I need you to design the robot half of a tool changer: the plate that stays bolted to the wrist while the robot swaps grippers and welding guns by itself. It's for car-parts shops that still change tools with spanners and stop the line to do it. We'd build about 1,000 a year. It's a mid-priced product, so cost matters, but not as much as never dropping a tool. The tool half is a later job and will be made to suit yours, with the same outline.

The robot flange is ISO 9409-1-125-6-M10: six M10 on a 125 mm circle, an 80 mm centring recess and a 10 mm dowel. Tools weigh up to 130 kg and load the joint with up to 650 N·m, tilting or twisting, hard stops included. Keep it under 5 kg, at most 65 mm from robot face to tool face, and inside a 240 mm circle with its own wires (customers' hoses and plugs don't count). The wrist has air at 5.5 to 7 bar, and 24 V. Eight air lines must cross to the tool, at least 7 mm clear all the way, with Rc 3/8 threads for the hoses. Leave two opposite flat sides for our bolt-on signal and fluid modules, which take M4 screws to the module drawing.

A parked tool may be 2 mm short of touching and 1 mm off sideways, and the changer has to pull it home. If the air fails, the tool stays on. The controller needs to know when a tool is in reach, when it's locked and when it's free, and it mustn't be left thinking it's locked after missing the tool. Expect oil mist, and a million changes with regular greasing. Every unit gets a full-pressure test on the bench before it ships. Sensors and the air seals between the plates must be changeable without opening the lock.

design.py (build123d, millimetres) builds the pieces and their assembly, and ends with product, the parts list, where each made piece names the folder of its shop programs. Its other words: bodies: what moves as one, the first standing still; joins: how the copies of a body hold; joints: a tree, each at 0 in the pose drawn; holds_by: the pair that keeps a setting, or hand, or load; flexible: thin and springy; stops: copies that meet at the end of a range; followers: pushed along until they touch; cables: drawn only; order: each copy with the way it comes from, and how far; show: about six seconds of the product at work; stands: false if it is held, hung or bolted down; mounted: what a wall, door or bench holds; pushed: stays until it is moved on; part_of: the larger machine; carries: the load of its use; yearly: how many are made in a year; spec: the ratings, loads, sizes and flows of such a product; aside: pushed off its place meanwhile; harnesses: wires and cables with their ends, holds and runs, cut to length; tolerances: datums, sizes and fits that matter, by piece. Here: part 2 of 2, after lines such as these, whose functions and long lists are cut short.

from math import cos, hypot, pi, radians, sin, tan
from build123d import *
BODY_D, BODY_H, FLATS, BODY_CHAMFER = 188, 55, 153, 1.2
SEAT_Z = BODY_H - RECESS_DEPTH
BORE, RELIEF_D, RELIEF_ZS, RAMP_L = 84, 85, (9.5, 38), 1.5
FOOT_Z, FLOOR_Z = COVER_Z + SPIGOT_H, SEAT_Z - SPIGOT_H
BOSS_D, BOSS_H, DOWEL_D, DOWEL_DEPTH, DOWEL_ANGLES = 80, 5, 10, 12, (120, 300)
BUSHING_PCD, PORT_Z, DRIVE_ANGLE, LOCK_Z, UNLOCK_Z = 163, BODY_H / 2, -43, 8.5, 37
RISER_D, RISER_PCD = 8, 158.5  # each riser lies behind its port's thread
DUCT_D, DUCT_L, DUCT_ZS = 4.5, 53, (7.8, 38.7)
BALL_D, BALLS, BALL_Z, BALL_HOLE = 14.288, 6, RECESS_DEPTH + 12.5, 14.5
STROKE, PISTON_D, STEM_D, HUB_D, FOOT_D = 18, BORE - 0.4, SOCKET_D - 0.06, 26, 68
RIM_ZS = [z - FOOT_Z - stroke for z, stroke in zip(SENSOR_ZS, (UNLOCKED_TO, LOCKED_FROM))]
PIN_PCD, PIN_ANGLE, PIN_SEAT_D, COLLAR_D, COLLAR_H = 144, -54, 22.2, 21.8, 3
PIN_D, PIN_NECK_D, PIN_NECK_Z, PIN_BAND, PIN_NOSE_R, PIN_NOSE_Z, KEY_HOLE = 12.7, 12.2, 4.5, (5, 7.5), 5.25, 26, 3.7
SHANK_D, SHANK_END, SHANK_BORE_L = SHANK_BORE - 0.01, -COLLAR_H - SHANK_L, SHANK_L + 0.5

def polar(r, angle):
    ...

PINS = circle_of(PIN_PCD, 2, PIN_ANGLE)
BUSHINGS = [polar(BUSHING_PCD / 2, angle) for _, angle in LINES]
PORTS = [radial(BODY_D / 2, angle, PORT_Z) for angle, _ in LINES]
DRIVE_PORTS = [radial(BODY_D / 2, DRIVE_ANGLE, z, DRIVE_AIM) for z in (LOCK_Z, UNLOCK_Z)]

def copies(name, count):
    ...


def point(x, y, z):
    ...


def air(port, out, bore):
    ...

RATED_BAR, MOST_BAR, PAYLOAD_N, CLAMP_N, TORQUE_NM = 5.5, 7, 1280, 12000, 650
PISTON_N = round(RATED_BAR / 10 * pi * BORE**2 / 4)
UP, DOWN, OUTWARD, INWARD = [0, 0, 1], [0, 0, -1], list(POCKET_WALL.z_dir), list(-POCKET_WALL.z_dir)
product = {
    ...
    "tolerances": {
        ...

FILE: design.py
        "Alignment pin": {"general": "ISO 2768-mK", "datums": [[COLLAR_D / 2 - 1, 0, -COLLAR_H], [SHANK_D / 2, 0, SHANK_END / 2]],
                          "features": [{"at": [SHANK_D / 2, 0, SHANK_END / 2], "size": "h5"},
                                       {"at": [PIN_D / 2, 0, sum(PIN_BAND) / 2], "size": "h5", "position": 0.01}]},
    },
    "spec": {
        "size": [BODY_D, FLATS, 86 + BOSS_H], "grams": 4000, "volts": 24, "watts": 1,
        "mates": [["Body-1", "robot tool 125", point(0, 0, 0), DOWN],
                  *[["Body-1", "Rc3/8", point(*port.origin), list(port.z_dir)] for port in PORTS],
                  *[["Body-1", "Rc1/8", point(*port.origin), list(port.z_dir)] for port in DRIVE_PORTS],
                  *[[sensor, "M8x1"] for sensor in copies("Piston sensor", 2)]],
        "work": [{"drive": "lock", "by": "fluid", "out": "ball 1", "travel": 4, "newtons": CLAMP_N / BALLS, "rated": PISTON_N / BALLS}],
        "loads": [{"on": "Male coupling-1", "newtons": CLAMP_N, "way": UP, "at": point(0, 0, SEAT_Z + BALL_Z)},
                  *[{"on": f"Alignment pin-{k + 1}", "newtons": round(1000 * TORQUE_NM / PIN_PCD + PAYLOAD_N / 2), "at": point(x, y, BODY_H + PIN_BAND[0]),
                     "way": [*polar(1, PIN_ANGLE + 90 + 180 * k), 0]} for k, (x, y) in enumerate(PINS)],
                  {"in": "Body-1", "bar": MOST_BAR}],
        "flows": [*[air(port, [x, y, BODY_H + 1], RISER_D) for port, (x, y) in zip(PORTS, BUSHINGS)],
                  air(DRIVE_PORTS[0], [*polar((FOOT_D + RELIEF_D) / 4, DRIVE_ANGLE), FOOT_Z + RIM_ZS[0] / 2], 2),
                  air(DRIVE_PORTS[1], [*polar(HUB_D, DRIVE_ANGLE), DUCT_ZS[1]], DUCT_D)],
    },
}
